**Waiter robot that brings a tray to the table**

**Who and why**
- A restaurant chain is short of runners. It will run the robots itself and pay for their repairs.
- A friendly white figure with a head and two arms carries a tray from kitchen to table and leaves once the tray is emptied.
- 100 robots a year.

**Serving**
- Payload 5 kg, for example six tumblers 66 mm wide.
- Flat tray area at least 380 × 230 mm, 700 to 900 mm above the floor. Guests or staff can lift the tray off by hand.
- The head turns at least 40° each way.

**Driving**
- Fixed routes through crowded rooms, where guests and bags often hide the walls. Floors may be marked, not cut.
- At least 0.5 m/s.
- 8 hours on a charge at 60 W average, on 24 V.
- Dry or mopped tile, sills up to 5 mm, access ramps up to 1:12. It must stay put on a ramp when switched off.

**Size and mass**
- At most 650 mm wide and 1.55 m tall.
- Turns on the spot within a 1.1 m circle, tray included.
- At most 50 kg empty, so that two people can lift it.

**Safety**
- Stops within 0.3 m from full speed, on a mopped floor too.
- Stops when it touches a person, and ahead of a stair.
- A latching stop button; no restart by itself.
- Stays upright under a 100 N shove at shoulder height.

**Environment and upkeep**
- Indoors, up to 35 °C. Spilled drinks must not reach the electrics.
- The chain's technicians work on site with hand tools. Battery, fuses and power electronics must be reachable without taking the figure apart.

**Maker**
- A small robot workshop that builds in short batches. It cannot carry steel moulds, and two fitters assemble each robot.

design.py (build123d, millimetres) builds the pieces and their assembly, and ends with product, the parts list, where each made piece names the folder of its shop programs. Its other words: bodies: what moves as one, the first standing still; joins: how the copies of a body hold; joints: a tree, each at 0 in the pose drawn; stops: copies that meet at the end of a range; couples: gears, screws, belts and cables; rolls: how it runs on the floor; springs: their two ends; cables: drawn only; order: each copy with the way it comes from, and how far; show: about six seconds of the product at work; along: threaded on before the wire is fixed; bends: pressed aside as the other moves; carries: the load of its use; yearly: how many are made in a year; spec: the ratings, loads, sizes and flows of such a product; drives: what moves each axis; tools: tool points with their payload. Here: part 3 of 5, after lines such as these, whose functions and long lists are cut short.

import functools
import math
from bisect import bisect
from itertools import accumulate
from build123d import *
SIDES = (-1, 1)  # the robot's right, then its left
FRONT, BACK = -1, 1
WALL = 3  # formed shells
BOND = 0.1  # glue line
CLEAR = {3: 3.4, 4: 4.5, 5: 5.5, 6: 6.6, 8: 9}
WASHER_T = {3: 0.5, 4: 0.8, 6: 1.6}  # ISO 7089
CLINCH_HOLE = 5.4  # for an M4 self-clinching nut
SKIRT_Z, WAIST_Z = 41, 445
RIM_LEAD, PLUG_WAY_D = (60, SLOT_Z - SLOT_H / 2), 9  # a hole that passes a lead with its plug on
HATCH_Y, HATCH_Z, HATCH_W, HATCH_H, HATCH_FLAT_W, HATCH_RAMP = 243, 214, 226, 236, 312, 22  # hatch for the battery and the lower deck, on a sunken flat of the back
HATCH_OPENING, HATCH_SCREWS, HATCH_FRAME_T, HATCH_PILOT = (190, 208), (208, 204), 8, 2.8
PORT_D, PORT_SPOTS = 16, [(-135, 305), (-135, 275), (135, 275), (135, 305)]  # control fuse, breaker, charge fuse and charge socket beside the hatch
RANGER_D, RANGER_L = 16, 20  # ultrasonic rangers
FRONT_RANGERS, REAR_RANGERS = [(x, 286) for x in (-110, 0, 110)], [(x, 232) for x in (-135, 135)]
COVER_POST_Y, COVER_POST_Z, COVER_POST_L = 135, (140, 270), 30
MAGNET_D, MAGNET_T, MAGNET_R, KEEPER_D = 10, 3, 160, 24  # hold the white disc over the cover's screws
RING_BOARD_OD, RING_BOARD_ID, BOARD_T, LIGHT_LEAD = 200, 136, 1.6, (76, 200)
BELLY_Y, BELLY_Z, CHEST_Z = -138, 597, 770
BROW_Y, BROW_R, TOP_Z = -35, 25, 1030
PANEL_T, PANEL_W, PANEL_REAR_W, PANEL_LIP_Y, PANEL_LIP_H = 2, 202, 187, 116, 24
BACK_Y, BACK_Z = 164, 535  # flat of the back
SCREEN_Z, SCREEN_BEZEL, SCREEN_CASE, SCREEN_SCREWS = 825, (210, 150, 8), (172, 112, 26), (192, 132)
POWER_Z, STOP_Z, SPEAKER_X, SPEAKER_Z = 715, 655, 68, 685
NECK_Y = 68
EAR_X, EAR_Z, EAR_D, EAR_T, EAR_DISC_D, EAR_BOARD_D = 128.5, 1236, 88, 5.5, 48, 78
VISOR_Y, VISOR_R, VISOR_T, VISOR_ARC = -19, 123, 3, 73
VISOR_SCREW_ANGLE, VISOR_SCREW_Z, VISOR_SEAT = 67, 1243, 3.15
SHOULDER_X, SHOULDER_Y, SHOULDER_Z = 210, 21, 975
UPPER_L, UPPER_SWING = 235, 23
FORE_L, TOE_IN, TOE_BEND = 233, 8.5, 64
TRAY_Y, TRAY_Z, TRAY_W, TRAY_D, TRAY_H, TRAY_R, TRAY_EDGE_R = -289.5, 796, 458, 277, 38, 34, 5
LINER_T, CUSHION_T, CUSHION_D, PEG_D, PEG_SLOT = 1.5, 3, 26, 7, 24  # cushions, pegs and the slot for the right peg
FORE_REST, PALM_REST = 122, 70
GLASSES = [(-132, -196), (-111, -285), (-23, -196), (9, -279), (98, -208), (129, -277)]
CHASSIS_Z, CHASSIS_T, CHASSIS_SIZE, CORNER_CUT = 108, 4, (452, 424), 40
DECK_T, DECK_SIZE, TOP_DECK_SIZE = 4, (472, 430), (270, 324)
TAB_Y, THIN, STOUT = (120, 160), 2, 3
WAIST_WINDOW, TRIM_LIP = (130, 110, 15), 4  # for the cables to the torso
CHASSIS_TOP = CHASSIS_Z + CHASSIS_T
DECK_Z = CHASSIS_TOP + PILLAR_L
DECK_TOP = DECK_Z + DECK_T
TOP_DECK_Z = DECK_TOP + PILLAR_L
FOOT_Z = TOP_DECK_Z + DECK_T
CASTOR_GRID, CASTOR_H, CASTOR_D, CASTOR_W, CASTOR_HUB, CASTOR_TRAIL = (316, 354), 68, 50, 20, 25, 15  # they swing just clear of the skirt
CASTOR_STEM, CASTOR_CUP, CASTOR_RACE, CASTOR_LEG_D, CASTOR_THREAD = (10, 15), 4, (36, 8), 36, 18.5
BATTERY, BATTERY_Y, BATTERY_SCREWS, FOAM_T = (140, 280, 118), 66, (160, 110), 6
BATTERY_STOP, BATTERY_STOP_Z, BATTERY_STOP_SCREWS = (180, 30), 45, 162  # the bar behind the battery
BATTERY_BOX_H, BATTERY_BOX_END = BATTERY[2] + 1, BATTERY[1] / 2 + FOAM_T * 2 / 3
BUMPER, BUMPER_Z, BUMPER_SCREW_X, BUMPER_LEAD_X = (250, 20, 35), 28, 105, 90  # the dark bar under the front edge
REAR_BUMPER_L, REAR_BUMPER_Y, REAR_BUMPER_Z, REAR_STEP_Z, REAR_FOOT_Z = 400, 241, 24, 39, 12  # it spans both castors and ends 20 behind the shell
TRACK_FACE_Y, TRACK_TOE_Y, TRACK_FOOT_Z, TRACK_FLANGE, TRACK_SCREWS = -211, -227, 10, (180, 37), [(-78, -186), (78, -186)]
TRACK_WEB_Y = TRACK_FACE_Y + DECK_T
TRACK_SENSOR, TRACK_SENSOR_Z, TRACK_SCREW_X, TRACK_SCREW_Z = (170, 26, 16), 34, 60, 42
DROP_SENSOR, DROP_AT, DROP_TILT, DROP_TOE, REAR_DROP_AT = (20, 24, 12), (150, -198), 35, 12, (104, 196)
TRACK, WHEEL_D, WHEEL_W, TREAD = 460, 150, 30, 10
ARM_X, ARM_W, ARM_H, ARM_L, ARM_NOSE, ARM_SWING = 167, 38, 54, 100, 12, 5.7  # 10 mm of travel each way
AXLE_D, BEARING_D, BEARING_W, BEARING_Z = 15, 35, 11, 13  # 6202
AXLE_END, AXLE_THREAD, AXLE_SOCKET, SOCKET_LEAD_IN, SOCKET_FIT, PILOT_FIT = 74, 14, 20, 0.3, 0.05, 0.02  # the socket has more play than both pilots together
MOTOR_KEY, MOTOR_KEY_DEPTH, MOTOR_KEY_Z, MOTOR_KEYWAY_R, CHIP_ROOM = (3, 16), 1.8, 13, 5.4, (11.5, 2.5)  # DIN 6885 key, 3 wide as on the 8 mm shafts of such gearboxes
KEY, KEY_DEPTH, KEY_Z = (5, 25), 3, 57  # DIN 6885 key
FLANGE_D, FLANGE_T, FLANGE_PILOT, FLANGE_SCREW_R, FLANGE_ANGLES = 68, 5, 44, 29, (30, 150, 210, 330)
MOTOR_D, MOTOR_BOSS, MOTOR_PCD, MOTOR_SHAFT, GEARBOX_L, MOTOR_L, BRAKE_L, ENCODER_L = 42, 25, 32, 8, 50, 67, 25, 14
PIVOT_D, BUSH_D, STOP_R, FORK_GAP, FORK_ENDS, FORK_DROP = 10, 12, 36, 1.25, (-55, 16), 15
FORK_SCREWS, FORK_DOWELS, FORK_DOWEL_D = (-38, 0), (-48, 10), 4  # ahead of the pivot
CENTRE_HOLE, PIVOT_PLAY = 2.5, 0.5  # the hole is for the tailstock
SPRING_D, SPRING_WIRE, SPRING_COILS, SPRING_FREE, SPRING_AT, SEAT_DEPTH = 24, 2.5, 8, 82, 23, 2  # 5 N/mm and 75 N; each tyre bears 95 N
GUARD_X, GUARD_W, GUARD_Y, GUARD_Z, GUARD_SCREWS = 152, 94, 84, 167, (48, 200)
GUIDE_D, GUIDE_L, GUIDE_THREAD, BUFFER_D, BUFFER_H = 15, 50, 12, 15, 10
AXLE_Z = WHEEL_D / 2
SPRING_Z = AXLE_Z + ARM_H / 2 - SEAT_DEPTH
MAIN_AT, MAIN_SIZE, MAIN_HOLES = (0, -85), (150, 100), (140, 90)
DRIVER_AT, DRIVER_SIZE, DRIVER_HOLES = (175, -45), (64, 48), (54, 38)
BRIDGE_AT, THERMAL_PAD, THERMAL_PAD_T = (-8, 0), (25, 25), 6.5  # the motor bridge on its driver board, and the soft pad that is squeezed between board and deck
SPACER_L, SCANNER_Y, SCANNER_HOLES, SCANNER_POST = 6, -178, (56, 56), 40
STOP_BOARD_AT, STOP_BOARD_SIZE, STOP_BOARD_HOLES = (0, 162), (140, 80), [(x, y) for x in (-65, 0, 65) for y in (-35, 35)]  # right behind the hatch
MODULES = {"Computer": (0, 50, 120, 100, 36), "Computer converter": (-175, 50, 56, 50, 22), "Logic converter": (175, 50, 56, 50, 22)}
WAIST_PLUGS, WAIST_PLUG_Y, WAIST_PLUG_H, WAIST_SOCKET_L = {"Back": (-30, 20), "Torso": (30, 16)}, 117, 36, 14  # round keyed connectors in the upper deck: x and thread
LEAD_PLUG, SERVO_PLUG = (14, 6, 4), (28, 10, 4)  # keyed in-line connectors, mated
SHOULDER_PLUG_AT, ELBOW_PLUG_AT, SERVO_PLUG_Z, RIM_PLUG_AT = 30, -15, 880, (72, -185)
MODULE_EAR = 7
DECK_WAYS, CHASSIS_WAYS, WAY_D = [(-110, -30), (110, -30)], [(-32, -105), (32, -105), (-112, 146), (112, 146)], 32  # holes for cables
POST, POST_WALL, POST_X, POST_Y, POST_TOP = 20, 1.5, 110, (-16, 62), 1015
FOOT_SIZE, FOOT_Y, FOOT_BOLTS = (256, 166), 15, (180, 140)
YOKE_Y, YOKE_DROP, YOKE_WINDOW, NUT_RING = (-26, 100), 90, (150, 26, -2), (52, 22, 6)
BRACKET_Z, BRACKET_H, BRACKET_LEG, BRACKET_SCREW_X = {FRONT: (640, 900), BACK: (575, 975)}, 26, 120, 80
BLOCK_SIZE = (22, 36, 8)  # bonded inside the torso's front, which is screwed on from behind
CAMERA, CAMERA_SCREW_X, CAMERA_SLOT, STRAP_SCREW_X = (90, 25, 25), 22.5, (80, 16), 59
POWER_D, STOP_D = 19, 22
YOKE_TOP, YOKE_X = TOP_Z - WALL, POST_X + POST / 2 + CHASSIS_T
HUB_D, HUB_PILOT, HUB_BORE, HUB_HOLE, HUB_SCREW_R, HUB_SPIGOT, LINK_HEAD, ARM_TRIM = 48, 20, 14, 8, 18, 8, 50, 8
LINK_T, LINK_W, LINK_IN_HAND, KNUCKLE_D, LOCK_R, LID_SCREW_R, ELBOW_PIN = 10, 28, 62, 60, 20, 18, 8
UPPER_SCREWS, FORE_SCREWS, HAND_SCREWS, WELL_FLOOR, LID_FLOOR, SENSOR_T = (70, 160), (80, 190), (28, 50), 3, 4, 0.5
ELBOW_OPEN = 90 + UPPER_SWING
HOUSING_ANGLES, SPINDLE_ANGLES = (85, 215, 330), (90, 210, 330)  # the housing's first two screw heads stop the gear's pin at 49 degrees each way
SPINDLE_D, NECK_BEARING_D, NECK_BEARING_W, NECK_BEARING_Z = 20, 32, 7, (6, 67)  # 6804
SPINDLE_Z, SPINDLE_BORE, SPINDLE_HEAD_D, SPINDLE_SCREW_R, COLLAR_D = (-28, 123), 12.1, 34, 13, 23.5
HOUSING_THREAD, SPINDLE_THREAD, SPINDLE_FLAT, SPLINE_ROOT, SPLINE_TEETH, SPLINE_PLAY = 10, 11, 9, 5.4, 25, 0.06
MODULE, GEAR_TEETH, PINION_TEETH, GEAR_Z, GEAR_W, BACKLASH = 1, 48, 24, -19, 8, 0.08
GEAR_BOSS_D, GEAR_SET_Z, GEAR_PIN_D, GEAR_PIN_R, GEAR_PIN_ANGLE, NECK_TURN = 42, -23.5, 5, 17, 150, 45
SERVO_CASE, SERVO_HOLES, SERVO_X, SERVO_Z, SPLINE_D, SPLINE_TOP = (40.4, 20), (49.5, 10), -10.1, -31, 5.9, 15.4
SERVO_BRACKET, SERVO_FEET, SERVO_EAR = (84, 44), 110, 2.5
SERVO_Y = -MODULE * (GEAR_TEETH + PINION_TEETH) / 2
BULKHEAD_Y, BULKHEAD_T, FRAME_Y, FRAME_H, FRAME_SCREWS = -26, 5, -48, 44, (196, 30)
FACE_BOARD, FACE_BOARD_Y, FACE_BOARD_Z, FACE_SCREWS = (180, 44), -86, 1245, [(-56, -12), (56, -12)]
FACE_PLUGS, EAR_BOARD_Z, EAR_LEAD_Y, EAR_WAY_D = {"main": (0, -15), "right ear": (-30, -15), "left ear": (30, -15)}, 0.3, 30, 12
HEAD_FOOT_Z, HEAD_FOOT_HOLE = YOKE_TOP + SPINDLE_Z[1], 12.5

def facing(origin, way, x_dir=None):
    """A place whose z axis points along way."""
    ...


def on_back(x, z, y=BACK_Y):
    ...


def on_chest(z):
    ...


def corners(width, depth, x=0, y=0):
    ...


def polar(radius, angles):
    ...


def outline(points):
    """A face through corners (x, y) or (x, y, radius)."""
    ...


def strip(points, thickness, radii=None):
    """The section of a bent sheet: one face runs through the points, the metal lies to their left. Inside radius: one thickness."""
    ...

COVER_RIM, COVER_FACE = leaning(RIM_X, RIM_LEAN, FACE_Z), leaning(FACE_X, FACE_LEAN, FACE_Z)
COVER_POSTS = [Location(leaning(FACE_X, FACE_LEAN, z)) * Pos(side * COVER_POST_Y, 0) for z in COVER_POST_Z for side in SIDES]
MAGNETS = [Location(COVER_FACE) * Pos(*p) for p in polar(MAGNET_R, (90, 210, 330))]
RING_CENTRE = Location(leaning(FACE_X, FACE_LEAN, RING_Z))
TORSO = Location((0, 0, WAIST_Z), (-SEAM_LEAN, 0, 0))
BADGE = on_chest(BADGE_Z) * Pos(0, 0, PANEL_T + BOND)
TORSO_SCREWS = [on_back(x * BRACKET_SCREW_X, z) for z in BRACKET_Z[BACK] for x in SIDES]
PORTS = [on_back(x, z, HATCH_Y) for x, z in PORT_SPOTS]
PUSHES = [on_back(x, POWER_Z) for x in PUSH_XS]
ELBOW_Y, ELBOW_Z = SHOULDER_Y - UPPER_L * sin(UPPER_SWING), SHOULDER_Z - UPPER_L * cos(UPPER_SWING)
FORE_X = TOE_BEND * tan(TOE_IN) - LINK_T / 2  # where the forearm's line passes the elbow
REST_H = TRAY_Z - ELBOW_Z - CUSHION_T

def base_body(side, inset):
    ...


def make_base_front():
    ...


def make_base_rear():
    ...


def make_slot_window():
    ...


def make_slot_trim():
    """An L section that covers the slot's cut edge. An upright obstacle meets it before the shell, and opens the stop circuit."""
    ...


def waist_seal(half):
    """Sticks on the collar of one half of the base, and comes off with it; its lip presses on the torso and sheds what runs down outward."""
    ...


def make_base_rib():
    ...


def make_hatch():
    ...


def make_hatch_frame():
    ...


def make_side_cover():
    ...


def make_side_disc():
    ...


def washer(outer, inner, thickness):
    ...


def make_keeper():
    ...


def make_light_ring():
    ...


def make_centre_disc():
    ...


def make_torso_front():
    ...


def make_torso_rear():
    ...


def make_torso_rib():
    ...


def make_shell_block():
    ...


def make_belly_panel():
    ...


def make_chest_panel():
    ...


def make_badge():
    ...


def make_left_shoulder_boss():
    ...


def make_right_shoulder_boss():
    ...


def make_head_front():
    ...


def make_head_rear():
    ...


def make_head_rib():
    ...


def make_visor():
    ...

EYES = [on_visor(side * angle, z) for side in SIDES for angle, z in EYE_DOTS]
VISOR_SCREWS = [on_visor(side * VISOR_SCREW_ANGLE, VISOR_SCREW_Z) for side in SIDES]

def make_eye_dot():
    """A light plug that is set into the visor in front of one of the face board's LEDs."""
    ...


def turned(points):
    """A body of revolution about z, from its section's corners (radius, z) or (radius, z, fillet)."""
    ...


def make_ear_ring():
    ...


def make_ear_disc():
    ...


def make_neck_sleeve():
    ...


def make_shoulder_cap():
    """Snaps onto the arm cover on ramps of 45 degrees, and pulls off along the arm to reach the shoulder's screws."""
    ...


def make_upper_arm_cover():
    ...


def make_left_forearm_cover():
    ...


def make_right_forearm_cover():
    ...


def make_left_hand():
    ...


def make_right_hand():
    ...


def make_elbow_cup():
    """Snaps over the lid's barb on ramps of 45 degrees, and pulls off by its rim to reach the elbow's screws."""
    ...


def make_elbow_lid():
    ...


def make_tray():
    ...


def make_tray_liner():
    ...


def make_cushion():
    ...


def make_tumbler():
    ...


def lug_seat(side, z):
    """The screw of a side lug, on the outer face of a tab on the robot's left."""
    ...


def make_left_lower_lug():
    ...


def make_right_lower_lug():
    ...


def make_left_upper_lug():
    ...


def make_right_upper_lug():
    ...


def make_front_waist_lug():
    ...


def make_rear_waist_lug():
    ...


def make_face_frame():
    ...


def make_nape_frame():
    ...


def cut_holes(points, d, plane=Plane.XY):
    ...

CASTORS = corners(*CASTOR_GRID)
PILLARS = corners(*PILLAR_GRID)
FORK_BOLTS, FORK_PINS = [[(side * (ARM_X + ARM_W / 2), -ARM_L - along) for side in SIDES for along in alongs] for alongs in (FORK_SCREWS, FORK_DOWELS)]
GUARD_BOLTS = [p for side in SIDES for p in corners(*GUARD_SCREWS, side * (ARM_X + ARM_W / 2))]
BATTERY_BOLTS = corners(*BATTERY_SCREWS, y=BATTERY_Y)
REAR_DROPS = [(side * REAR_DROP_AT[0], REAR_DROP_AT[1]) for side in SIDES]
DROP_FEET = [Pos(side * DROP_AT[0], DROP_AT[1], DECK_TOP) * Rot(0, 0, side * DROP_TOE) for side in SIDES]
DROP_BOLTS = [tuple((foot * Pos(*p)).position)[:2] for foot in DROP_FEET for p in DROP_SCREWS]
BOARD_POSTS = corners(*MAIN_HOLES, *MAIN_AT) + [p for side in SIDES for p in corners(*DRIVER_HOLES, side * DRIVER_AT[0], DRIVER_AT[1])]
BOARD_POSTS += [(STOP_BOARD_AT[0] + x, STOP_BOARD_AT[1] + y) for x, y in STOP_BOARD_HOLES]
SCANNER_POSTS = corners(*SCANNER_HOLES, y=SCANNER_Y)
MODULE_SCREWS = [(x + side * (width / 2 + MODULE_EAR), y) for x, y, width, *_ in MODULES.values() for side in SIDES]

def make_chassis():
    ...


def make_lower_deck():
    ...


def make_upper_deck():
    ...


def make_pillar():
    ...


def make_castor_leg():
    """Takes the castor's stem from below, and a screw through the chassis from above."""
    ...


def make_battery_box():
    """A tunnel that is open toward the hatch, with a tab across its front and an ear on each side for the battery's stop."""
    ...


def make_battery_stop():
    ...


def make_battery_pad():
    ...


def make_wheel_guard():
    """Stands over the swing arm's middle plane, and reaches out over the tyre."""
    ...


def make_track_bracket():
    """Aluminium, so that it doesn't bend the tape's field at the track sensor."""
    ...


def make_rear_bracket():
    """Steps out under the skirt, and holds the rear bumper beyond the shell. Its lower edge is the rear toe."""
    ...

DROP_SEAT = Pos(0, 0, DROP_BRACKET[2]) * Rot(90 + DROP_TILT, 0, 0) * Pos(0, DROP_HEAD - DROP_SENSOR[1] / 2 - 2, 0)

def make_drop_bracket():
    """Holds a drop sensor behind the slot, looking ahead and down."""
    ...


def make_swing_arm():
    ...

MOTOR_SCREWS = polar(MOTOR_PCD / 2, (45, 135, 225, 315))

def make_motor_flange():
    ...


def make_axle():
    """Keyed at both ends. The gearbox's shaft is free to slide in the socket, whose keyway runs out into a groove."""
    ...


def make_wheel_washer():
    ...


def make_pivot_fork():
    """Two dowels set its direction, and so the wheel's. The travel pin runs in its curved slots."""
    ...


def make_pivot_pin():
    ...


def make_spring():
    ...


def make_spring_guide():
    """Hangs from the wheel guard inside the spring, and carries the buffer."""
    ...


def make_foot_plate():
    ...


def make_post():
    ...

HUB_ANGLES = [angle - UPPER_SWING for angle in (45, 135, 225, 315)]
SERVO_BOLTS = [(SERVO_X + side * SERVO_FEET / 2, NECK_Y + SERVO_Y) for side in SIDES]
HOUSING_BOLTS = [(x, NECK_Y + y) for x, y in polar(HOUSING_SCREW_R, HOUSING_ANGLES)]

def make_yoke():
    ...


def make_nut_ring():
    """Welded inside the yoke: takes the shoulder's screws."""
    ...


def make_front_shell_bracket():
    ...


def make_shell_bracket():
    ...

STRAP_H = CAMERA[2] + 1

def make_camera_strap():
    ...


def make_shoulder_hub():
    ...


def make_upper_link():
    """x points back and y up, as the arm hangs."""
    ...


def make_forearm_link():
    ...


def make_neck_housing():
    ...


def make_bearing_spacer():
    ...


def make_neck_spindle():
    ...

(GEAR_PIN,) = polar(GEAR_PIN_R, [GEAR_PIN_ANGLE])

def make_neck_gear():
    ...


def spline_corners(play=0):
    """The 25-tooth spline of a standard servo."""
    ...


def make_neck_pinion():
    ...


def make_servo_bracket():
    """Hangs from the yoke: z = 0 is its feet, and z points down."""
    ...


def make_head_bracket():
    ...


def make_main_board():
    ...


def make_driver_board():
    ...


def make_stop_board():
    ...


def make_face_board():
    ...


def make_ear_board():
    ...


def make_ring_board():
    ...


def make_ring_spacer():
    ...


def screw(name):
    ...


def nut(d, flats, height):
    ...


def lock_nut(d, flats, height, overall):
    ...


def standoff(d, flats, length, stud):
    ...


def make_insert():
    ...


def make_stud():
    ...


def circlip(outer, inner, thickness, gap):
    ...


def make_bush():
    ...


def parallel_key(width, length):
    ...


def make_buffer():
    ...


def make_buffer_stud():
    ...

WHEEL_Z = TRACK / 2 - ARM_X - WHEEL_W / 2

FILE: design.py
def make_wheel_centre():
    rim, start, end = WHEEL_D / 2 - TREAD, BEARING_Z + 2 * BEARING_W, AXLE_END + 1
    with BuildPart() as centre:
        add(turned([(AXLE_D / 2, start), (10.5, start), (10.5, start + 1), (14, start + 1), (14, start + 6), (17, start + 6), (17, WHEEL_Z + 12, 3),
                    (rim - 5, WHEEL_Z + 12, 3), (rim - 5, WHEEL_Z), (rim, WHEEL_Z), (rim, WHEEL_Z + WHEEL_W), (rim - 5, WHEEL_Z + WHEEL_W),
                    (rim - 5, WHEEL_Z + 18, 3), (17, WHEEL_Z + 18, 3), (17, end), (AXLE_D / 2, end)]))
        with BuildSketch():
            Rectangle(AXLE_D / 2 + 2.3, KEY[0], align=(Align.MIN, Align.CENTER))
            with PolarLocations(39, 6):
                Circle(11)
        extrude(amount=end, mode=Mode.SUBTRACT)
    return centre.part


def make_tyre():
    return turned([(WHEEL_D / 2 - TREAD, WHEEL_Z), (WHEEL_D / 2, WHEEL_Z, 5), (WHEEL_D / 2, WHEEL_Z + WHEEL_W, 5), (WHEEL_D / 2 - TREAD, WHEEL_Z + WHEEL_W)])


def make_gearbox():
    with BuildPart() as box:
        add(turned([(0, -GEARBOX_L), (MOTOR_D / 2, -GEARBOX_L), (MOTOR_D / 2, 0, 0.4), (MOTOR_BOSS / 2, 0), (MOTOR_BOSS / 2, 2.5), (MOTOR_SHAFT / 2 + 0.1, 2.5),
                    (MOTOR_SHAFT / 2 + 0.1, -8), (0, -8)]))
        with Locations(*MOTOR_SCREWS):
            Cylinder(2, 16, mode=Mode.SUBTRACT)
    return box.part


def make_motor():
    """The motor with its brake and its encoder behind it."""
    can, brake = -GEARBOX_L - MOTOR_L, -GEARBOX_L - MOTOR_L - BRAKE_L
    with BuildPart() as motor:
        add(turned([(0, -GEARBOX_L), (20.9, -GEARBOX_L), (20.9, can, 1.2), (18, can), (18, can - 2), (20, can - 2), (20, brake, 1), (18.8, brake), (18.8, brake - ENCODER_L),
                    (0, brake - ENCODER_L)]))
        with Locations((20, 0, brake - ENCODER_L / 2)):
            Box(6, 15, 6)  # six-way plug
    return motor.part


MOTOR_KEY_SEAT = facing((MOTOR_SHAFT / 2 - MOTOR_KEY_DEPTH, 0, MOTOR_KEY_Z), (1, 0, 0), (0, 0, 1))


def make_motor_shaft():
    with BuildPart() as shaft:
        add(turned([(0, -8), (MOTOR_SHAFT / 2, -8), (MOTOR_SHAFT / 2, 21.6), (MOTOR_SHAFT / 2 - 0.4, 22), (0, 22)]))
        add(MOTOR_KEY_SEAT * parallel_key(*MOTOR_KEY), mode=Mode.SUBTRACT)
    return shaft.part


CASTOR_AXLE = Location((-CASTOR_TRAIL, 0, CASTOR_D / 2 - CASTOR_H), (90, 0, 0))


def make_castor_plate():
    """The fixed cup of the swivel, with its stem above and its king pin below."""
    (stem, length), race = CASTOR_STEM, CASTOR_RACE[0]
    pin = -CASTOR_CUP - CASTOR_RACE[1] / 2
    return turned([(0, length), (stem / 2 - 1, length), (stem / 2, length - 1), (stem / 2, 0), (0.45 * race, 0), (0.46 * race, pin + 0.4), (4, pin + 0.4), (4, pin - 6.2), (5.8, pin - 6.2),
                   (3.6, pin - 8), (0, pin - 8)])


def make_castor_fork():
    sheet, (race, high) = THIN, CASTOR_RACE
    top, axle, half = -CASTOR_CUP - high, CASTOR_D / 2 - CASTOR_H, CASTOR_HUB / 2 + sheet
    cheek = [(race / 2, top), (-race / 2, top), (-CASTOR_TRAIL - 9, axle - 8, 7), (-CASTOR_TRAIL + 4, axle - 8, 7), (race / 2, top - high)]
    with BuildPart() as fork:
        extrude(Plane.YZ * strip([(half, -CASTOR_H), (half, top), (-half, top), (-half, -CASTOR_H)], sheet, [3, 3]), CASTOR_D, both=True)
        extrude(Plane.XZ * outline(cheek), CASTOR_D, both=True, mode=Mode.INTERSECT)
        add(turned([(0, top), (race / 2, top), (0.46 * race, top + high / 2), (0, top + high / 2)]))
        with Locations((0, 0, top)):
            Cylinder(4.1, 2 * high, mode=Mode.SUBTRACT)
        with Locations(CASTOR_AXLE):
            Cylinder(3, 2 * half + 9.6)
        for side in SIDES:
            with BuildSketch(Plane((-CASTOR_TRAIL, side * half, axle), (1, 0, 0), (0, side, 0))):
                RegularPolygon(4.8, 6, major_radius=False)
            extrude(amount=3.9)
    return fork.part


def make_castor_wheel():
    hub, tread = CASTOR_HUB / 2 - 0.2, CASTOR_W / 2
    rim = CASTOR_D / 2 - 7
    half = [(3.1, hub), (9, hub), (9, 4), (rim - 2.5, 4), (rim - 2.5, tread - 0.6), (rim, tread - 0.6), (rim, tread), (CASTOR_D / 2, tread, 4)]
    with BuildPart() as wheel:
        with Locations(CASTOR_AXLE):
            add(turned(half + [(r, -z, *rest) for r, z, *rest in half[::-1]]))
    return wheel.part


def make_servo_case():
    with BuildPart() as case:
        with BuildSketch(Plane.XY.offset(-26.7)), Locations((SERVO_X, 0)):
            RectangleRounded(*SERVO_CASE, 1)
        extrude(amount=36.7)
        with BuildSketch(), Locations((SERVO_X, 0)):
            RectangleRounded(54.5, SERVO_CASE[1], 1.6)
        extrude(amount=SERVO_EAR)
        cut_holes(corners(*SERVO_HOLES, SERVO_X), 4.4)
        add(turned([(0, 9), (6.5, 9), (6.5, 11.6), (0, 11.6)]))
        with Locations((0, 0, 11.6)):
            Hole(SPLINE_D / 2 + 0.2, 2)
    return case.part


def make_servo_output():
    with BuildPart() as output:
        extrude(Plane.XY.offset(9.6) * outline(spline_corners()), SPLINE_TOP - 9.6)
        with Locations((0, 0, SPLINE_TOP)):
            Hole(1.5, 4.8)
    return output.part


def make_grommet():
    seat = WAY_D / 2
    return turned([(seat - 3, -3), (seat - 1, -3), (seat + 1, -0.5), (seat + 1, 0), (seat, 0), (seat, DECK_T), (seat + 3, DECK_T), (seat + 3, DECK_T + 2, 1), (seat - 3, DECK_T + 2, 1)])


def make_edge_trim():
    """A rubber U section that lines the upper deck's window."""
    window = RectangleRounded(*WAIST_WINDOW)
    with BuildPart() as trim:
        extrude(Plane.XY.offset(-1.5) * offset(window, TRIM_LIP, mode=Mode.PRIVATE), DECK_T + 3)
        extrude(Plane.XY.offset(-1.5) * offset(window, -1.5, mode=Mode.PRIVATE), DECK_T + 3, mode=Mode.SUBTRACT)
        extrude(offset(window, 2 * TRIM_LIP, mode=Mode.PRIVATE) - window, DECK_T, mode=Mode.SUBTRACT)
    return trim.part

def block(width, depth, height, tapped=(), d=3):
    """A closed unit that stands on z = 0, with tapped holes in that face."""
    with BuildPart() as unit:
        with BuildSketch():
            RectangleRounded(width, depth, 3)
        extrude(amount=height)
        for x, y in tapped:
            with Locations((x, y)):
                Cylinder(d / 2, 14, mode=Mode.SUBTRACT)
    return unit.part


def make_battery():
    with BuildPart() as pack:
        add(block(*BATTERY))
        with Locations((42, BATTERY[1] / 2, BATTERY[2] - 24)):
            Box(24, 12, 14)  # socket of the power lead
    return pack.part


def module(name):
    _, _, width, depth, height = MODULES[name]
    with BuildPart() as unit:
        add(block(width, depth, height))
        add(block(width + 4 * MODULE_EAR, min(depth, 30), 2))
        cut_holes([(side * (width / 2 + MODULE_EAR), 0) for side in SIDES], CLEAR[4])
        if depth >= 50:
            with Locations((0, 0, height)), GridLocations(7, 1, width // 7 - 1, 1):
                Box(4, depth, 10, mode=Mode.SUBTRACT)  # cooling fins
        with Locations((0, -depth / 2, 10)):
            Box(0.7 * width, 10, 10)  # terminals
    return unit.part


def make_scanner():
    with BuildPart() as scanner:
        add(block(68, 68, 4))
        add(turned([(0, 4), (30, 4), (30, 21), (27, 21), (27, 22), (29, 22), (29, 41, 3), (0, 41)]))
        cut_holes(corners(*SCANNER_HOLES), CLEAR[3])
    return scanner.part


def make_ranger():
    return turned([(0, -RANGER_L), (RANGER_D / 2, -RANGER_L), (RANGER_D / 2, 0, 0.8), (0, 0)])


def make_screen():
    with BuildPart() as screen:
        add(block(*SCREEN_BEZEL, corners(*SCREEN_SCREWS)))
        with Locations((0, 0, SCREEN_BEZEL[2])):
            Box(156, 88, 2, mode=Mode.SUBTRACT)
        Box(*SCREEN_CASE, align=(Align.CENTER, Align.CENTER, Align.MAX))
    return screen.part


def make_speaker():
    return turned([(25, 0), (25, -3), (19.5, -8), (12.5, -8), (12.5, -16), (0, -16), (0, -4), (7, -6), (22, -1), (22, 0)])


def panel_part(d, head_d, head_h, depth, well=0):
    """A switch or socket for one round hole: its head stands on z = 0, and the well takes a button or a plug."""
    top = [(well / 2, head_h), (well / 2, -6), (0, -6)] if well else [(0, head_h)]
    return turned([(0, -depth), (d / 2 - 2, -depth), (d / 2 - 2, -16), (d / 2, -16), (d / 2, 0), (head_d / 2, 0), (head_d / 2, head_h, 0.8), *top])


def waist_socket(d):
    """A round connector's panel half: threaded for its nut below the flange, and for the plug's ring above."""
    r = d / 2
    return turned([(0, -WAIST_SOCKET_L), (r - 2, -WAIST_SOCKET_L), (r - 2, -9), (r, -9), (r, 0), (r + 1.5, 0), (r + 1.5, 2), (r, 2), (r, 9), (0, 9)])


def waist_plug(d):
    r = d / 2
    return turned([(r, 4), (r + 1.5, 4), (r + 1.5, 13, 1), (r - 1, 13), (r - 1, 28), (5, 30), (5, WAIST_PLUG_H), (0, WAIST_PLUG_H), (0, 9), (r, 9)])


def make_thermal_pad():
    """Leads a motor bridge's heat from the back of its board into the lower deck."""
    with BuildPart() as pad:
        with BuildSketch():
            Rectangle(*THERMAL_PAD)
        extrude(amount=THERMAL_PAD_T)
    return pad.part


def lead_plug(length, width, height):
    """An in-line socket that is stuck down by its underside, with its plug in."""
    with BuildPart() as pair:
        Box(0.6 * length, width, height, align=(Align.CENTER, Align.CENTER, Align.MIN))
        with Locations((0, 0, height / 2)):
            Box(length, width - 1, height - 1)
    return pair.part


def make_mushroom():
    return turned([(0, -2), (7.9, -2), (7.9, 16), (20, 16), (20, 25, 5), (0, 28)])


def dowel(d, length):
    return turned([(0, 0), (0.4 * d, 0), (d / 2, 0.1 * d), (d / 2, length - 0.1 * d), (0.4 * d, length), (0, length)])


TRACK_THREADS = [(side * TRACK_SCREW_X, TRACK_SCREW_Z - TRACK_SENSOR_Z) for side in SIDES]


def make_track_sensor():
    return block(*TRACK_SENSOR, TRACK_THREADS)


def bumper(length):
    """A rubber section on an aluminium rail, whose back lies on z = 0."""
    _, height, depth = BUMPER
    with BuildPart() as edge:
        with BuildSketch(Plane.XZ):
            add(outline([(-length / 2, 0), (length / 2, 0), (length / 2, depth, 20), (-length / 2, depth, 20)]))
        extrude(amount=height / 2, both=True)
        fillet([e for e in edge.edges() if abs(e.center().Y) > 1 and e.center().Z > 1], 8)
        with Locations(*[(side * BUMPER_SCREW_X, 0) for side in SIDES]):
            Cylinder(2, 18, mode=Mode.SUBTRACT)
    return edge.part


def make_clinch_nut():
    return turned([(2, -0.9), (CLINCH_HOLE / 2, -0.9), (CLINCH_HOLE / 2, 0), (3.95, 0), (3.95, 2), (2, 2)])


def make_drop_sensor():
    return block(*DROP_SENSOR, [(0, 0)])


def make_camera():
    with BuildPart() as camera:
        add(block(*CAMERA, [(side * CAMERA_SCREW_X, 0) for side in SIDES]))
        with Locations((0, 0, CAMERA[2])), GridLocations(24, 1, 3, 1):
            Cylinder(5, 2, mode=Mode.SUBTRACT)  # lenses
    return camera.part


# Places

UP, DOWN, AHEAD, BEHIND = (0, 0, 1), (0, 0, -1), (0, -1, 0), (0, 1, 0)
FLIP = Rot(180, 0, 0)


def lift(z):
    return Pos(0, 0, z)


def on_top(points, z):
    return [Pos(x, y, z) for x, y in points]


def underneath(points, z):
    return [Pos(x, y, z) * FLIP for x, y in points]


def each(frames, places):
    return [frame * place for frame in frames for place in places]


def ranger_place(side, inset, x, z):
    """A ranger stands 1 mm proud of the slot window in front, or of the shell at the back."""
    y = max((point.Y for point, _ in base_body(side, inset).find_intersection_points(Axis((x, 0, z), (0, side, 0)))), key=abs)
    return facing((x, round(y) + side, z), (0, side, 0))


DRIVES = [facing((side * ARM_X, 0, AXLE_Z), (side, 0, 0), AHEAD) for side in SIDES]
MOTORS, AXLES = each(DRIVES, [lift(-FLANGE_T)]), each(DRIVES, [Rot(0, 0, 90)])
PIVOTS = [drive * Pos(ARM_L, 0, 0) for drive in DRIVES]
FORK_SIDE = FORK_GAP + CHASSIS_T
TRAVELS = each(PIVOTS, [Pos(-STOP_R, 0, 0)])
PIN_HEAD, PIN_CLIP = lift(ARM_W + FORK_SIDE), lift(-FORK_SIDE - PIVOT_PLAY - 0.05) * FLIP
SPRINGS = [(side * (ARM_X + SPRING_AT), 0) for side in SIDES]
SWIVELS = [Pos(x, y, CASTOR_H) * Rot(0, 0, -90) for x, y in CASTORS]
TURNS = [Rot(0, 0, 180), Rot(0, 0, 0)]  # from the left side to each side
BOARD_Z = DECK_TOP + SPACER_L
HATCH = on_back(0, HATCH_Z, HATCH_Y)
ENDS = TURNS[::-1]  # from the front to the front and the back
BUMPERS = [facing((0, TRACK_FACE_Y, BUMPER_Z), AHEAD, (1, 0, 0)), on_back(0, REAR_BUMPER_Z, REAR_BUMPER_Y)]
BRACKET_T = (DECK_T, STOUT)
DROPS = each(DROP_FEET, [DROP_SEAT])
STOP_BAR = on_back(0, CHASSIS_TOP + BATTERY_STOP_Z, BATTERY_Y + BATTERY_BOX_END)
STOP_BAR_SCREWS = [(side * BATTERY_STOP_SCREWS / 2, 0) for side in SIDES]
LUG_SCREWS = [end * turn * lug_seat(side, z) * lift(WALL) for end in ENDS for turn, side in zip(TURNS, (BACK, FRONT)) for z in COVER_POST_Z]
WAIST_SOCKETS = {name: Pos(x, WAIST_PLUG_Y, FOOT_Z) for name, (x, _) in WAIST_PLUGS.items()}
ON_SEAM = Location(Plane.XZ)
RANGERS = [ranger_place(FRONT, WALL + BOND, *p) for p in FRONT_RANGERS] + [ranger_place(BACK, 0, *p) for p in REAR_RANGERS]
FRONT_BRACKETS = each([facing((0, BELLY_Y, BRACKET_Z[FRONT][0]), AHEAD, (1, 0, 0)), on_chest(BRACKET_Z[FRONT][1])], [lift(-WALL - BOND - BLOCK_SIZE[2])])
BRACKETS = [facing((0, BACK_Y - WALL, z), BEHIND, (1, 0, 0)) for z in BRACKET_Z[BACK]]
BLOCKS = each(FRONT_BRACKETS, [Pos(side * BRACKET_SCREW_X, 0) for side in SIDES])
TORSO_FIXINGS = each(BLOCKS, [lift(-STOUT) * FLIP]) + TORSO_SCREWS
STRAP = FRONT_BRACKETS[0] * lift(-STOUT) * FLIP
SCREEN, POWER, STOP = on_back(0, SCREEN_Z), PUSHES[0], on_back(0, STOP_Z)
SHOULDERS = [facing((side * YOKE_X, SHOULDER_Y, SHOULDER_Z), (side, 0, 0), BEHIND) * Rot(0, 0, (1 - side) * UPPER_SWING) for side in SIDES]
SHOULDER_SCREWS = each(SHOULDERS, on_top(polar(HUB_SCREW_R, HUB_ANGLES), SHOULDER_X + LINK_T - YOKE_X))
UPPER_ARMS = [Pos(side * SHOULDER_X, SHOULDER_Y, SHOULDER_Z) * Rot(90 - UPPER_SWING, 0, 0) * Rot(0, 90 - side * 90, 0) for side in SIDES]
ELBOWS = [facing((side * SHOULDER_X, ELBOW_Y, ELBOW_Z), (side, 0, 0), BEHIND) for side in SIDES]
FOREARMS = [Pos(side * (SHOULDER_X + FORE_X), ELBOW_Y, ELBOW_Z) * Rot(0, 0, -side * TOE_IN) for side in SIDES]
WRISTS = each(FOREARMS, [Pos(0, -FORE_L, 0)])
PADS = each(FOREARMS, [Pos(0, -FORE_REST, REST_H), Pos(0, -FORE_L - PALM_REST, REST_H)])
NECK, HEAD = Pos(0, NECK_Y, YOKE_TOP), Pos(0, NECK_Y, 0)
SERVO = NECK * Pos(0, SERVO_Y, SERVO_Z)
FACE = HEAD * facing((0, FACE_BOARD_Y, FACE_BOARD_Z), AHEAD, (1, 0, 0))
EARS = [HEAD * facing((side * EAR_X, 0, EAR_Z), (side, 0, 0), BEHIND) for side in SIDES]
TRAY = Pos(0, TRAY_Y, TRAY_Z)
SHOULDER_PLUGS = each(UPPER_ARMS, [facing((LINK_T, -SHOULDER_PLUG_AT, 0), (1, 0, 0), AHEAD)])
ELBOW_PLUGS = each(ELBOWS, [Pos(ELBOW_PLUG_AT, 0, LINK_T) * Rot(0, 0, 180)])
RIM_PLUG, RIM_WAY = Pos(*RIM_PLUG_AT, DECK_TOP) * Rot(0, 0, 90), ranger_place(FRONT, WALL + BOND, *RIM_LEAD)
NECK_PLUG = facing((POST_X - POST / 2, POST_Y[1], SERVO_PLUG_Z), (-1, 0, 0), UP)


def inboard(frames, sides, alongs, x):
    """Screws that enter a limb from its inboard side."""
    return [frame * facing((-side * x, -along, 0), (-side, 0, 0)) for frame, side in zip(frames, sides) for along in alongs]


def head_screws(y):
    return [HEAD * facing((x, y, z), AHEAD) for x, z in corners(*FRAME_SCREWS, y=VISOR_SCREW_Z)]


def at(places, piece):
    return [place * piece for place in places]


if __name__ == "__main__":
    assembly = Compound(children=[
        lift(CHASSIS_Z) * make_chassis(),  # Chassis-1
        *at([Pos(side * (ARM_X + ARM_W / 2), -ARM_L, AXLE_Z) * Rot(0, 0, -90) for side in SIDES], make_pivot_fork()),  # Pivot fork
        *at(on_top(FORK_PINS, CHASSIS_Z - CHASSIS_T), dowel(FORK_DOWEL_D, 2 * CHASSIS_T)),  # Fork dowel
        *at(on_top(FORK_BOLTS, CHASSIS_TOP), screw("ISO7380 M5x8")),  # Fork screw
        *at(DRIVES, make_swing_arm()),  # Swing arm
        *at(each(PIVOTS, [FLIP, lift(ARM_W)]), make_bush()),  # Pivot bush
        *at(each(PIVOTS, [PIN_HEAD]), make_pivot_pin()),  # Pivot pin
        *at(each(PIVOTS, [PIN_CLIP]), circlip(13.2, 9.6, 1, 2)),  # Pivot circlip
        *at(each(TRAVELS, [PIN_HEAD]), make_pivot_pin()),  # Travel pin
        *at(each(TRAVELS, [PIN_CLIP]), circlip(13.2, 9.6, 1, 2)),  # Travel circlip
        *at(AXLES, make_axle()),  # Axle
        *at(each(DRIVES, [lift(BEARING_Z), lift(BEARING_Z + BEARING_W)]), washer(21.4, AXLE_D, BEARING_W)),  # Axle bearing inner
        *at(each(DRIVES, [lift(BEARING_Z), lift(BEARING_Z + BEARING_W)]), washer(BEARING_D, 21.5, BEARING_W)),  # Axle bearing outer
        *at(each(DRIVES, [lift(BEARING_Z - 1.5)]), circlip(37, 30.2, 1.5, 6.8)),  # Axle circlip
        *at(DRIVES, make_motor_flange()),  # Motor flange
        *at(MOTORS, make_gearbox()),  # Gearbox
        *at(MOTORS, make_motor()),  # Drive motor
        *at(each(MOTORS, [Rot(0, 0, 90)]), make_motor_shaft()),  # Motor shaft
        *at(each(DRIVES, on_top(MOTOR_SCREWS, 2)), screw("ISO10642 M4x12")),  # Motor screw
        *at(each(DRIVES, underneath(polar(FLANGE_SCREW_R, FLANGE_ANGLES), -FLANGE_T)), screw("ISO4762 M5x16")),  # Flange screw
        *at(each(MOTORS, [Rot(0, 0, 90) * MOTOR_KEY_SEAT]), parallel_key(*MOTOR_KEY)),  # Motor key
        *at(each(AXLES, [facing((AXLE_D / 2 - KEY_DEPTH, 0, KEY_Z), (1, 0, 0), UP)]), parallel_key(*KEY)),  # Wheel key
        *at(AXLES, make_wheel_centre()),  # Wheel centre
        *at(AXLES, make_tyre()),  # Tyre
        *at(each(DRIVES, [lift(AXLE_END + 1)]), make_wheel_washer()),  # Wheel washer
        *at(each(DRIVES, [lift(AXLE_END + 1 + CHASSIS_T)]), screw("ISO7380 M6x16")),  # Wheel screw
        *at(on_top(SPRINGS, SPRING_Z), make_spring()),  # Spring
        *at(each(TURNS, [Pos(ARM_X + ARM_W / 2, 0, CHASSIS_TOP)]), make_wheel_guard()),  # Wheel guard
        *at(on_top(SPRINGS, GUARD_Z - GUIDE_L), make_spring_guide()),  # Spring guide
        *at(on_top(SPRINGS, GUARD_Z - GUIDE_L), make_buffer()),  # Buffer
        *at(on_top(SPRINGS, GUARD_Z - GUIDE_L), make_buffer_stud()),  # Buffer stud
        *at(on_top(SPRINGS, GUARD_Z + THIN), screw("ISO7380 M4x12")),  # Guide screw
        *at(on_top(GUARD_BOLTS, CHASSIS_TOP + THIN), screw("ISO7380 M4x6")),  # Guard screw
        *at(on_top(CASTORS, CASTOR_H), make_castor_leg()),  # Castor leg
        *at(on_top(CASTORS, CASTOR_H), make_castor_plate()),  # Castor plate
        *at(SWIVELS, make_castor_fork()),  # Castor fork
        *at(SWIVELS, make_castor_wheel()),  # Castor wheel
        *at(on_top(CASTORS, CHASSIS_TOP), screw("ISO7380 M10x20")),  # Castor screw
        ENDS[0] * make_track_bracket(),  # Track bracket-1
        ENDS[1] * make_rear_bracket(),  # Rear bracket-1
        *at([end * place for end, t in zip(ENDS, BRACKET_T) for place in underneath(TRACK_SCREWS, CHASSIS_Z - t)], screw("ISO7380 M5x10")),  # Track bracket screw
        BUMPERS[0] * bumper(BUMPER[0]),  # Bumper-1
        BUMPERS[1] * bumper(REAR_BUMPER_L),  # Rear bumper-1
        *at([edge * Pos(side * BUMPER_SCREW_X, 0, -t) * FLIP for edge, t in zip(BUMPERS, BRACKET_T) for side in SIDES], screw("ISO7380 M4x10")),  # Bumper screw
        on_back(0, TRACK_SENSOR_Z, TRACK_WEB_Y) * make_track_sensor(),  # Track sensor-1
        *at(DROP_FEET, make_drop_bracket()),  # Drop bracket
        *at(on_top(DROP_BOLTS, DECK_TOP + THIN) + each(DROPS, [lift(-THIN) * FLIP]), screw("ISO7380 M3x6")),  # Drop bracket screw
        *at(DROPS + underneath(REAR_DROPS, CHASSIS_Z), make_drop_sensor()),  # Drop sensor
        *at([facing((side * TRACK_SCREW_X, TRACK_FACE_Y, TRACK_SCREW_Z), AHEAD) for side in SIDES] + on_top(REAR_DROPS, CHASSIS_TOP), screw("ISO7380 M3x10")),  # Floor sensor screw
        Pos(0, BATTERY_Y, CHASSIS_TOP) * make_battery(),  # Battery-1
        Pos(0, BATTERY_Y, CHASSIS_TOP) * make_battery_box(),  # Battery box-1
        *at(on_top(BATTERY_BOLTS, CHASSIS_TOP + THIN), screw("ISO7380 M4x6")),  # Battery box screw
        *at(each([STOP_BAR], underneath(STOP_BAR_SCREWS, -THIN)), make_clinch_nut()),  # Battery box nut
        STOP_BAR * make_battery_stop(),  # Battery stop-1
        STOP_BAR * FLIP * make_battery_pad(),  # Battery pad-1
        *at(each([STOP_BAR], on_top(STOP_BAR_SCREWS, DECK_T)), screw("ISO7380 M4x10")),  # Battery stop screw
        *at(on_top(PILLARS, CHASSIS_TOP) + on_top(PILLARS, DECK_TOP), make_pillar()),  # Pillar
        *at(underneath(PILLARS, CHASSIS_Z) + on_top(PILLARS, FOOT_Z), screw("ISO7380 M6x12")),  # Pillar screw
        *at(on_top(PILLARS, DECK_TOP + 10.5), make_stud()),  # Pillar stud
        lift(DECK_Z) * make_lower_deck(),  # Lower deck-1
        *at(on_top(DECK_WAYS, DECK_Z) + on_top(CHASSIS_WAYS, CHASSIS_Z), make_grommet()),  # Grommet
        *at(on_top(BOARD_POSTS, DECK_TOP), washer(6, 3.2, SPACER_L)),  # Board spacer
        *at([Pos(side * DRIVER_AT[0], DRIVER_AT[1], DECK_TOP) * Pos(*BRIDGE_AT) for side in SIDES], make_thermal_pad()),  # Thermal pad
        Pos(*MAIN_AT, BOARD_Z) * make_main_board(),  # Main board-1
        Pos(*STOP_BOARD_AT, BOARD_Z) * make_stop_board(),  # Stop board-1
        *at([Pos(side * DRIVER_AT[0], DRIVER_AT[1], BOARD_Z) for side in SIDES], make_driver_board()),  # Driver board
        *at(on_top(BOARD_POSTS, BOARD_Z + BOARD_T), screw("ISO7380 M3x12")),  # Board screw
        Pos(*MODULES["Computer"][:2], DECK_TOP) * module("Computer"),  # Computer-1
        Pos(*MODULES["Computer converter"][:2], DECK_TOP) * module("Computer converter"),  # Computer converter-1
        Pos(*MODULES["Logic converter"][:2], DECK_TOP) * module("Logic converter"),  # Logic converter-1
        *at(on_top(MODULE_SCREWS, DECK_TOP + THIN), screw("ISO7380 M4x6")),  # Module screw
        *at(on_top(SCANNER_POSTS, DECK_TOP), standoff(3, 5.5, SCANNER_POST, 6)),  # Scanner post
        Pos(0, SCANNER_Y, DECK_TOP + SCANNER_POST) * make_scanner(),  # Scanner-1
        *at(on_top(SCANNER_POSTS, DECK_TOP + SCANNER_POST + 4), screw("ISO7380 M3x8")),  # Scanner screw
        lift(TOP_DECK_Z) * make_upper_deck(),  # Upper deck-1
        Pos(0, FOOT_Y, TOP_DECK_Z) * make_edge_trim(),  # Edge trim-1
        WAIST_SOCKETS["Back"] * waist_socket(WAIST_PLUGS["Back"][1]),  # Back socket-1
        WAIST_SOCKETS["Back"] * lift(-DECK_T) * FLIP * nut(WAIST_PLUGS["Back"][1], 23, 3),  # Back socket nut-1
        WAIST_SOCKETS["Back"] * waist_plug(WAIST_PLUGS["Back"][1]),  # Back plug-1
        WAIST_SOCKETS["Torso"] * waist_socket(WAIST_PLUGS["Torso"][1]),  # Torso socket-1
        WAIST_SOCKETS["Torso"] * waist_plug(WAIST_PLUGS["Torso"][1]),  # Torso plug-1
        *at([*SHOULDER_PLUGS, *ELBOW_PLUGS, RIM_PLUG], lead_plug(*LEAD_PLUG)),  # Lead plug
        NECK_PLUG * lead_plug(*SERVO_PLUG),  # Servo plug-1
        Pos(0, FOOT_Y, FOOT_Z) * make_foot_plate(),  # Foot plate-1
        *at(on_top([(side * POST_X, y) for side in SIDES for y in POST_Y], FOOT_Z + CHASSIS_T), make_post()),  # Post
        lift(YOKE_TOP) * make_yoke(),  # Yoke-1
        *at(each(SHOULDERS, [lift(-CHASSIS_T - NUT_RING[2])]), make_nut_ring()),  # Nut ring
        *at(FRONT_BRACKETS, make_front_shell_bracket()),  # Front shell bracket
        *at(BRACKETS, make_shell_bracket()),  # Shell bracket
        *at(on_top(corners(*FOOT_BOLTS, y=FOOT_Y), FOOT_Z + CHASSIS_T), screw("ISO4762 M8x20")),  # Foot bolt
        *at(underneath(corners(*FOOT_BOLTS, y=FOOT_Y), TOP_DECK_Z), lock_nut(8, 13, 6.8, 9.2)),  # Foot nut
        STRAP * make_camera_strap(),  # Camera strap-1
        STRAP * lift(STRAP_H) * FLIP * make_camera(),  # Camera-1
        *at([STRAP * Pos(side * CAMERA_SCREW_X, 0, STRAP_H + THIN) for side in SIDES], screw("ISO7380 M3x6")),  # Camera screw
        *at([STRAP * Pos(side * STRAP_SCREW_X, 0, THIN) for side in SIDES], screw("ISO7380 M3x5")),  # Strap screw
        Location() * make_base_front(),  # Base front-1
        Location() * make_base_rear(),  # Base rear-1
        *at(each(TURNS, [ON_SEAM]), make_base_rib()),  # Base rib
        Location() * make_slot_window(),  # Slot window-1
        Location() * make_slot_trim(),  # Slot trim-1
        *at(RANGERS, make_ranger()),  # Ranger
        *at(ENDS, make_right_lower_lug()),  # Right lower lug
        *at(ENDS, make_right_upper_lug()),  # Right upper lug
        *at(ENDS, make_left_lower_lug()),  # Left lower lug
        *at(ENDS, make_left_upper_lug()),  # Left upper lug
        *at(LUG_SCREWS, washer(9, 4.3, WASHER_T[4])),  # Lug washer
        *at(each(LUG_SCREWS, [lift(WASHER_T[4])]), screw("ISO7380 M4x10")),  # Lug screw
        Location() * make_front_waist_lug(),  # Front waist lug-1
        Location() * make_rear_waist_lug(),  # Rear waist lug-1
        lift(WAIST_Z) * waist_seal(FRONT),  # Front waist seal-1
        lift(WAIST_Z) * waist_seal(BACK),  # Rear waist seal-1
        HATCH * lift(-WALL - BOND - HATCH_FRAME_T) * make_hatch_frame(),  # Hatch frame-1
        HATCH * make_hatch(),  # Hatch-1
        *at(each([HATCH], on_top(corners(*HATCH_SCREWS), WALL)), screw("TAPPING 3.5x13")),  # Hatch screw
        PORTS[1] * panel_part(PORT_D, 19, 6, 24),  # Breaker-1
        *at(PORTS[::2], panel_part(PORT_D, 19, 8, 35)),  # Fuse holder
        PORTS[3] * panel_part(PORT_D, 19, 9, 20),  # Charge socket-1
        *at([*each(PORTS, [lift(-WALL) * FLIP]), WAIST_SOCKETS["Torso"] * lift(-DECK_T) * FLIP], nut(PORT_D, 19, 2.5)),  # Port nut
        *at(each(TURNS, each(COVER_POSTS, [lift(-WALL - COVER_POST_L)])), standoff(4, 7, COVER_POST_L, 8)),  # Cover post
        *at(each(TURNS, [Location(COVER_RIM)]), make_side_cover()),  # Side cover
        *at(each(TURNS, COVER_POSTS), screw("ISO10642 M4x10")),  # Cover screw
        *at(each(TURNS, [RING_CENTRE * lift(-WALL - BOND - PANEL_T)]), make_ring_spacer()),  # Ring spacer
        *at(each(TURNS, [RING_CENTRE * lift(-WALL - 2 * BOND - PANEL_T - BOARD_T)]), make_ring_board()),  # Ring board
        *at(each(TURNS, [Location(COVER_FACE) * lift(BOND)]), make_side_disc()),  # Side disc
        *at(each(TURNS, each(MAGNETS, [lift(-MAGNET_T)])), washer(MAGNET_D, 0, MAGNET_T)),  # Magnet
        *at(each(TURNS, each(MAGNETS, [lift(-WALL - BOND - THIN)])), make_keeper()),  # Keeper
        *at(each(TURNS, [RING_CENTRE * lift(BOND)]), make_light_ring()),  # Light ring
        *at(each(TURNS, [RING_CENTRE * lift(BOND)]), make_centre_disc()),  # Centre disc
        TORSO * make_torso_front(),  # Torso front-1
        TORSO * make_torso_rear(),  # Torso rear-1
        *at(each([TORSO], each(TURNS, [ON_SEAM])), make_torso_rib()),  # Torso rib
        *at(BLOCKS, make_shell_block()),  # Shell block
        *at(each(BLOCKS, [FLIP]), make_insert()),  # Block insert
        *at(TORSO_FIXINGS, washer(9, 4.3, WASHER_T[4])),  # Torso washer
        *at(each(TORSO_FIXINGS, [lift(WASHER_T[4])]), screw("ISO7380 M4x10")),  # Torso screw
        facing((0, BELLY_Y - BOND, BELLY_Z), AHEAD, (1, 0, 0)) * make_belly_panel(),  # Belly panel-1
        Location() * make_chest_panel(),  # Chest panel-1
        BADGE * lift(BOND) * make_badge(),  # Badge-1
        Location() * make_right_shoulder_boss(),  # Right shoulder boss-1
        Location() * make_left_shoulder_boss(),  # Left shoulder boss-1
        SCREEN * make_screen(),  # Screen-1
        *at(each([SCREEN], underneath(corners(*SCREEN_SCREWS), -WALL)), screw("ISO7380 M3x8")),  # Screen screw
        *at([on_back(side * SPEAKER_X, SPEAKER_Z) * lift(-WALL - BOND) for side in SIDES], make_speaker()),  # Speaker
        POWER * panel_part(POWER_D, 22, 2, 32),  # Power switch-1
        *at(PUSHES[1:], panel_part(POWER_D, 22, 2, 32)),  # Push switch
        *at(each(PUSHES, [lift(-WALL) * FLIP]), nut(POWER_D, 22, 3)),  # Power switch nut
        STOP * panel_part(STOP_D, 29.5, 11, 47, 16),  # Stop switch-1
        STOP * make_mushroom(),  # Stop button-1
        STOP * lift(-WALL) * FLIP * nut(STOP_D, 27, 3),  # Stop switch nut-1
        *at(SHOULDERS, make_shoulder_hub()),  # Shoulder hub
        *at(SHOULDER_SCREWS, washer(12, 6.4, WASHER_T[6])),  # Shoulder washer
        *at(each(SHOULDER_SCREWS, [lift(WASHER_T[6])]), screw("ISO4762 M6x110")),  # Shoulder screw
        *at([Location(Plane.YZ.offset(x)) * Pos(SHOULDER_Y, SHOULDER_Z) for x in (-SHOULDER_X - LINK_T, SHOULDER_X)], make_upper_link()),  # Upper link

        *at(UPPER_ARMS, make_upper_arm_cover()),  # Upper arm cover
        *at(UPPER_ARMS, make_shoulder_cap()),  # Shoulder cap
        *at(inboard(UPPER_ARMS, (1, 1), UPPER_SCREWS, WELL_FLOOR), screw("ISO7380 M4x10")),  # Upper arm screw
        *at([Pos(side * SHOULDER_X, ELBOW_Y, ELBOW_Z) * Rot(0, 90 - side * 90, 0) for side in SIDES], make_forearm_link()),  # Forearm link
        *at(each(ELBOWS, [lift(-LINK_T)]), dowel(ELBOW_PIN, 2 * LINK_T)),  # Elbow pin
        *at(each(ELBOWS, on_top(polar(LOCK_R, (90, 270)), LINK_T)), washer(12, 6.4, WASHER_T[6])),  # Elbow washer
        *at(each(ELBOWS, on_top(polar(LOCK_R, (90, 270)), LINK_T + WASHER_T[6])), screw("ISO4762 M6x20")),  # Elbow screw
        *at(ELBOWS, make_elbow_lid()),  # Elbow lid
        *at(each(ELBOWS, underneath(polar(LID_SCREW_R, (0, 180)), -LINK_T - LID_FLOOR)), screw("ISO7380 M4x10")),  # Elbow lid screw
        *at([elbow * Rot(0, 0, side * (180 - ELBOW_OPEN / 2)) for elbow, side in zip(ELBOWS, SIDES)], make_elbow_cup()),  # Elbow cup
        FOREARMS[0] * make_right_forearm_cover(),  # Right forearm cover-1
        FOREARMS[1] * make_left_forearm_cover(),  # Left forearm cover-1
        *at(inboard(FOREARMS, SIDES, FORE_SCREWS, LINK_T / 2 + WELL_FLOOR), screw("ISO7380 M4x10")),  # Forearm screw
        WRISTS[0] * make_right_hand(),  # Right hand-1
        WRISTS[1] * make_left_hand(),  # Left hand-1
        *at(inboard(WRISTS, SIDES, HAND_SCREWS, LINK_T / 2 + WELL_FLOOR), screw("ISO7380 M4x10")),  # Hand screw
        *at(each(PADS[::2], [lift(-SENSOR_T)]), washer(CUSHION_D, 0, SENSOR_T)),  # Tray sensor
        *at(each(PADS[1::2], [lift(-SENSOR_T)]), washer(CUSHION_D, PEG_D + 0.5, SENSOR_T)),  # Palm sensor
        *at(PADS, make_cushion()),  # Cushion
        NECK * make_neck_housing(),  # Neck housing-1
        *at(underneath(HOUSING_BOLTS, YOKE_TOP - CHASSIS_T), screw("ISO4762 M4x12")),  # Housing screw
        *at([NECK * lift(z) for z in NECK_BEARING_Z], washer(23.8, SPINDLE_D, NECK_BEARING_W)),  # Neck bearing inner
        *at([NECK * lift(z) for z in NECK_BEARING_Z], washer(NECK_BEARING_D, 23.9, NECK_BEARING_W)),  # Neck bearing outer
        NECK * lift(NECK_BEARING_Z[0] + NECK_BEARING_W) * make_bearing_spacer(),  # Bearing spacer-1
        NECK * lift(NECK_BEARING_Z[1] + NECK_BEARING_W) * circlip(33.7, 28.9, 1.2, 6),  # Neck circlip-1
        NECK * make_neck_spindle(),  # Neck spindle-1
        NECK * make_neck_gear(),  # Neck gear-1
        NECK * Pos(*GEAR_PIN, GEAR_Z - 2) * dowel(GEAR_PIN_D, 16),  # Neck stop pin-1
        NECK * facing((0, SPINDLE_FLAT + 10, GEAR_SET_Z), BEHIND) * screw("ISO4026 M5x10"),  # Gear set screw-1
        NECK * Pos(SERVO_X, SERVO_Y, -CHASSIS_T) * FLIP * make_servo_bracket(),  # Servo bracket-1
        *at(underneath(SERVO_BOLTS, YOKE_TOP - CHASSIS_T - STOUT), screw("ISO4762 M3x6")),  # Servo bracket screw
        SERVO * make_servo_case(),  # Neck servo-1
        SERVO * Rot(0, 0, 180 / PINION_TEETH) * make_servo_output(),  # Servo output-1
        *at(each([SERVO], on_top(corners(*SERVO_HOLES, SERVO_X), SERVO_EAR)), washer(7, 3.2, WASHER_T[3])),  # Servo washer
        *at(each([SERVO], on_top(corners(*SERVO_HOLES, SERVO_X), SERVO_EAR + WASHER_T[3])), screw("ISO7380 M3x6")),  # Servo screw
        NECK * Pos(0, SERVO_Y, GEAR_Z) * Rot(0, 0, 180 / PINION_TEETH) * make_neck_pinion(),  # Neck pinion-1
        NECK * Pos(0, SERVO_Y, GEAR_Z + GEAR_W) * screw("ISO7380 M3x8"),  # Pinion screw-1
        HEAD * lift(TOP_Z + PANEL_T + 2 * BOND) * make_neck_sleeve(),  # Neck sleeve-1
        HEAD * lift(HEAD_FOOT_Z) * make_head_bracket(),  # Head bracket-1
        *at(each([HEAD], on_top(polar(SPINDLE_SCREW_R, SPINDLE_ANGLES), HEAD_FOOT_Z + BULKHEAD_T)), screw("ISO4762 M4x12")),  # Head bracket screw
        *at([NECK * lift(SPINDLE_Z[0]) * FLIP, HEAD * lift(HEAD_FOOT_Z + BULKHEAD_T)], make_bush()),  # Cable bush
        HEAD * make_head_rear(),  # Head rear-1
        HEAD * make_nape_frame(),  # Nape frame-1
        *at(head_screws(BULKHEAD_Y + BULKHEAD_T), make_insert()),  # Nape insert
        HEAD * make_head_front(),  # Head front-1
        HEAD * ON_SEAM * make_head_rib(),  # Head rib-1
        HEAD * make_face_frame(),  # Face frame-1
        *at(head_screws(FRAME_Y), screw("ISO4762 M4x35")),  # Head screw
        FACE * make_face_board(),  # Face board-1
        *at(each([FACE], on_top(FACE_SCREWS, BOARD_T)), screw("TAPPING 2.9x9.5")),  # Face board screw
        *at(each([HEAD], each(VISOR_SCREWS, [lift(-VISOR_SEAT)])), make_insert()),  # Visor insert
        HEAD * make_visor(),  # Visor-1
        *at(each([HEAD], each(EYES, [lift(-VISOR_T)])), make_eye_dot()),  # Eye dot
        *at(each([HEAD], VISOR_SCREWS), screw("ISO7380 M4x8")),  # Visor screw
        *at(EARS, make_ear_ring()),  # Ear ring
        *at(each(EARS, [lift(EAR_BOARD_Z)]), make_ear_board()),  # Ear board
        *at(each(EARS, [lift(EAR_T - 1.2)]), make_ear_disc()),  # Ear disc
        TRAY * make_tray(),  # Tray-1
        TRAY * lift(WALL) * make_tray_liner(),  # Tray liner-1
        *at(on_top(GLASSES, TRAY_Z + WALL + LINER_T), make_tumbler()),  # Tumbler
    ])


# The product

WHITE, BLACK, BLUE = "#f4f2ee plastic", "#101014 plastic", "#1273a6 plastic"
WHITE_PAINT, BLACK_PAINT, OPAL = "#f4f2ee paint", "#101014 paint", "#8fb0ff plastic"
STEEL, SHEET_ALUMINIUM, BAR_ALUMINIUM = "mild steel S235", "aluminium 5052-H32", "aluminium 6061-T6"
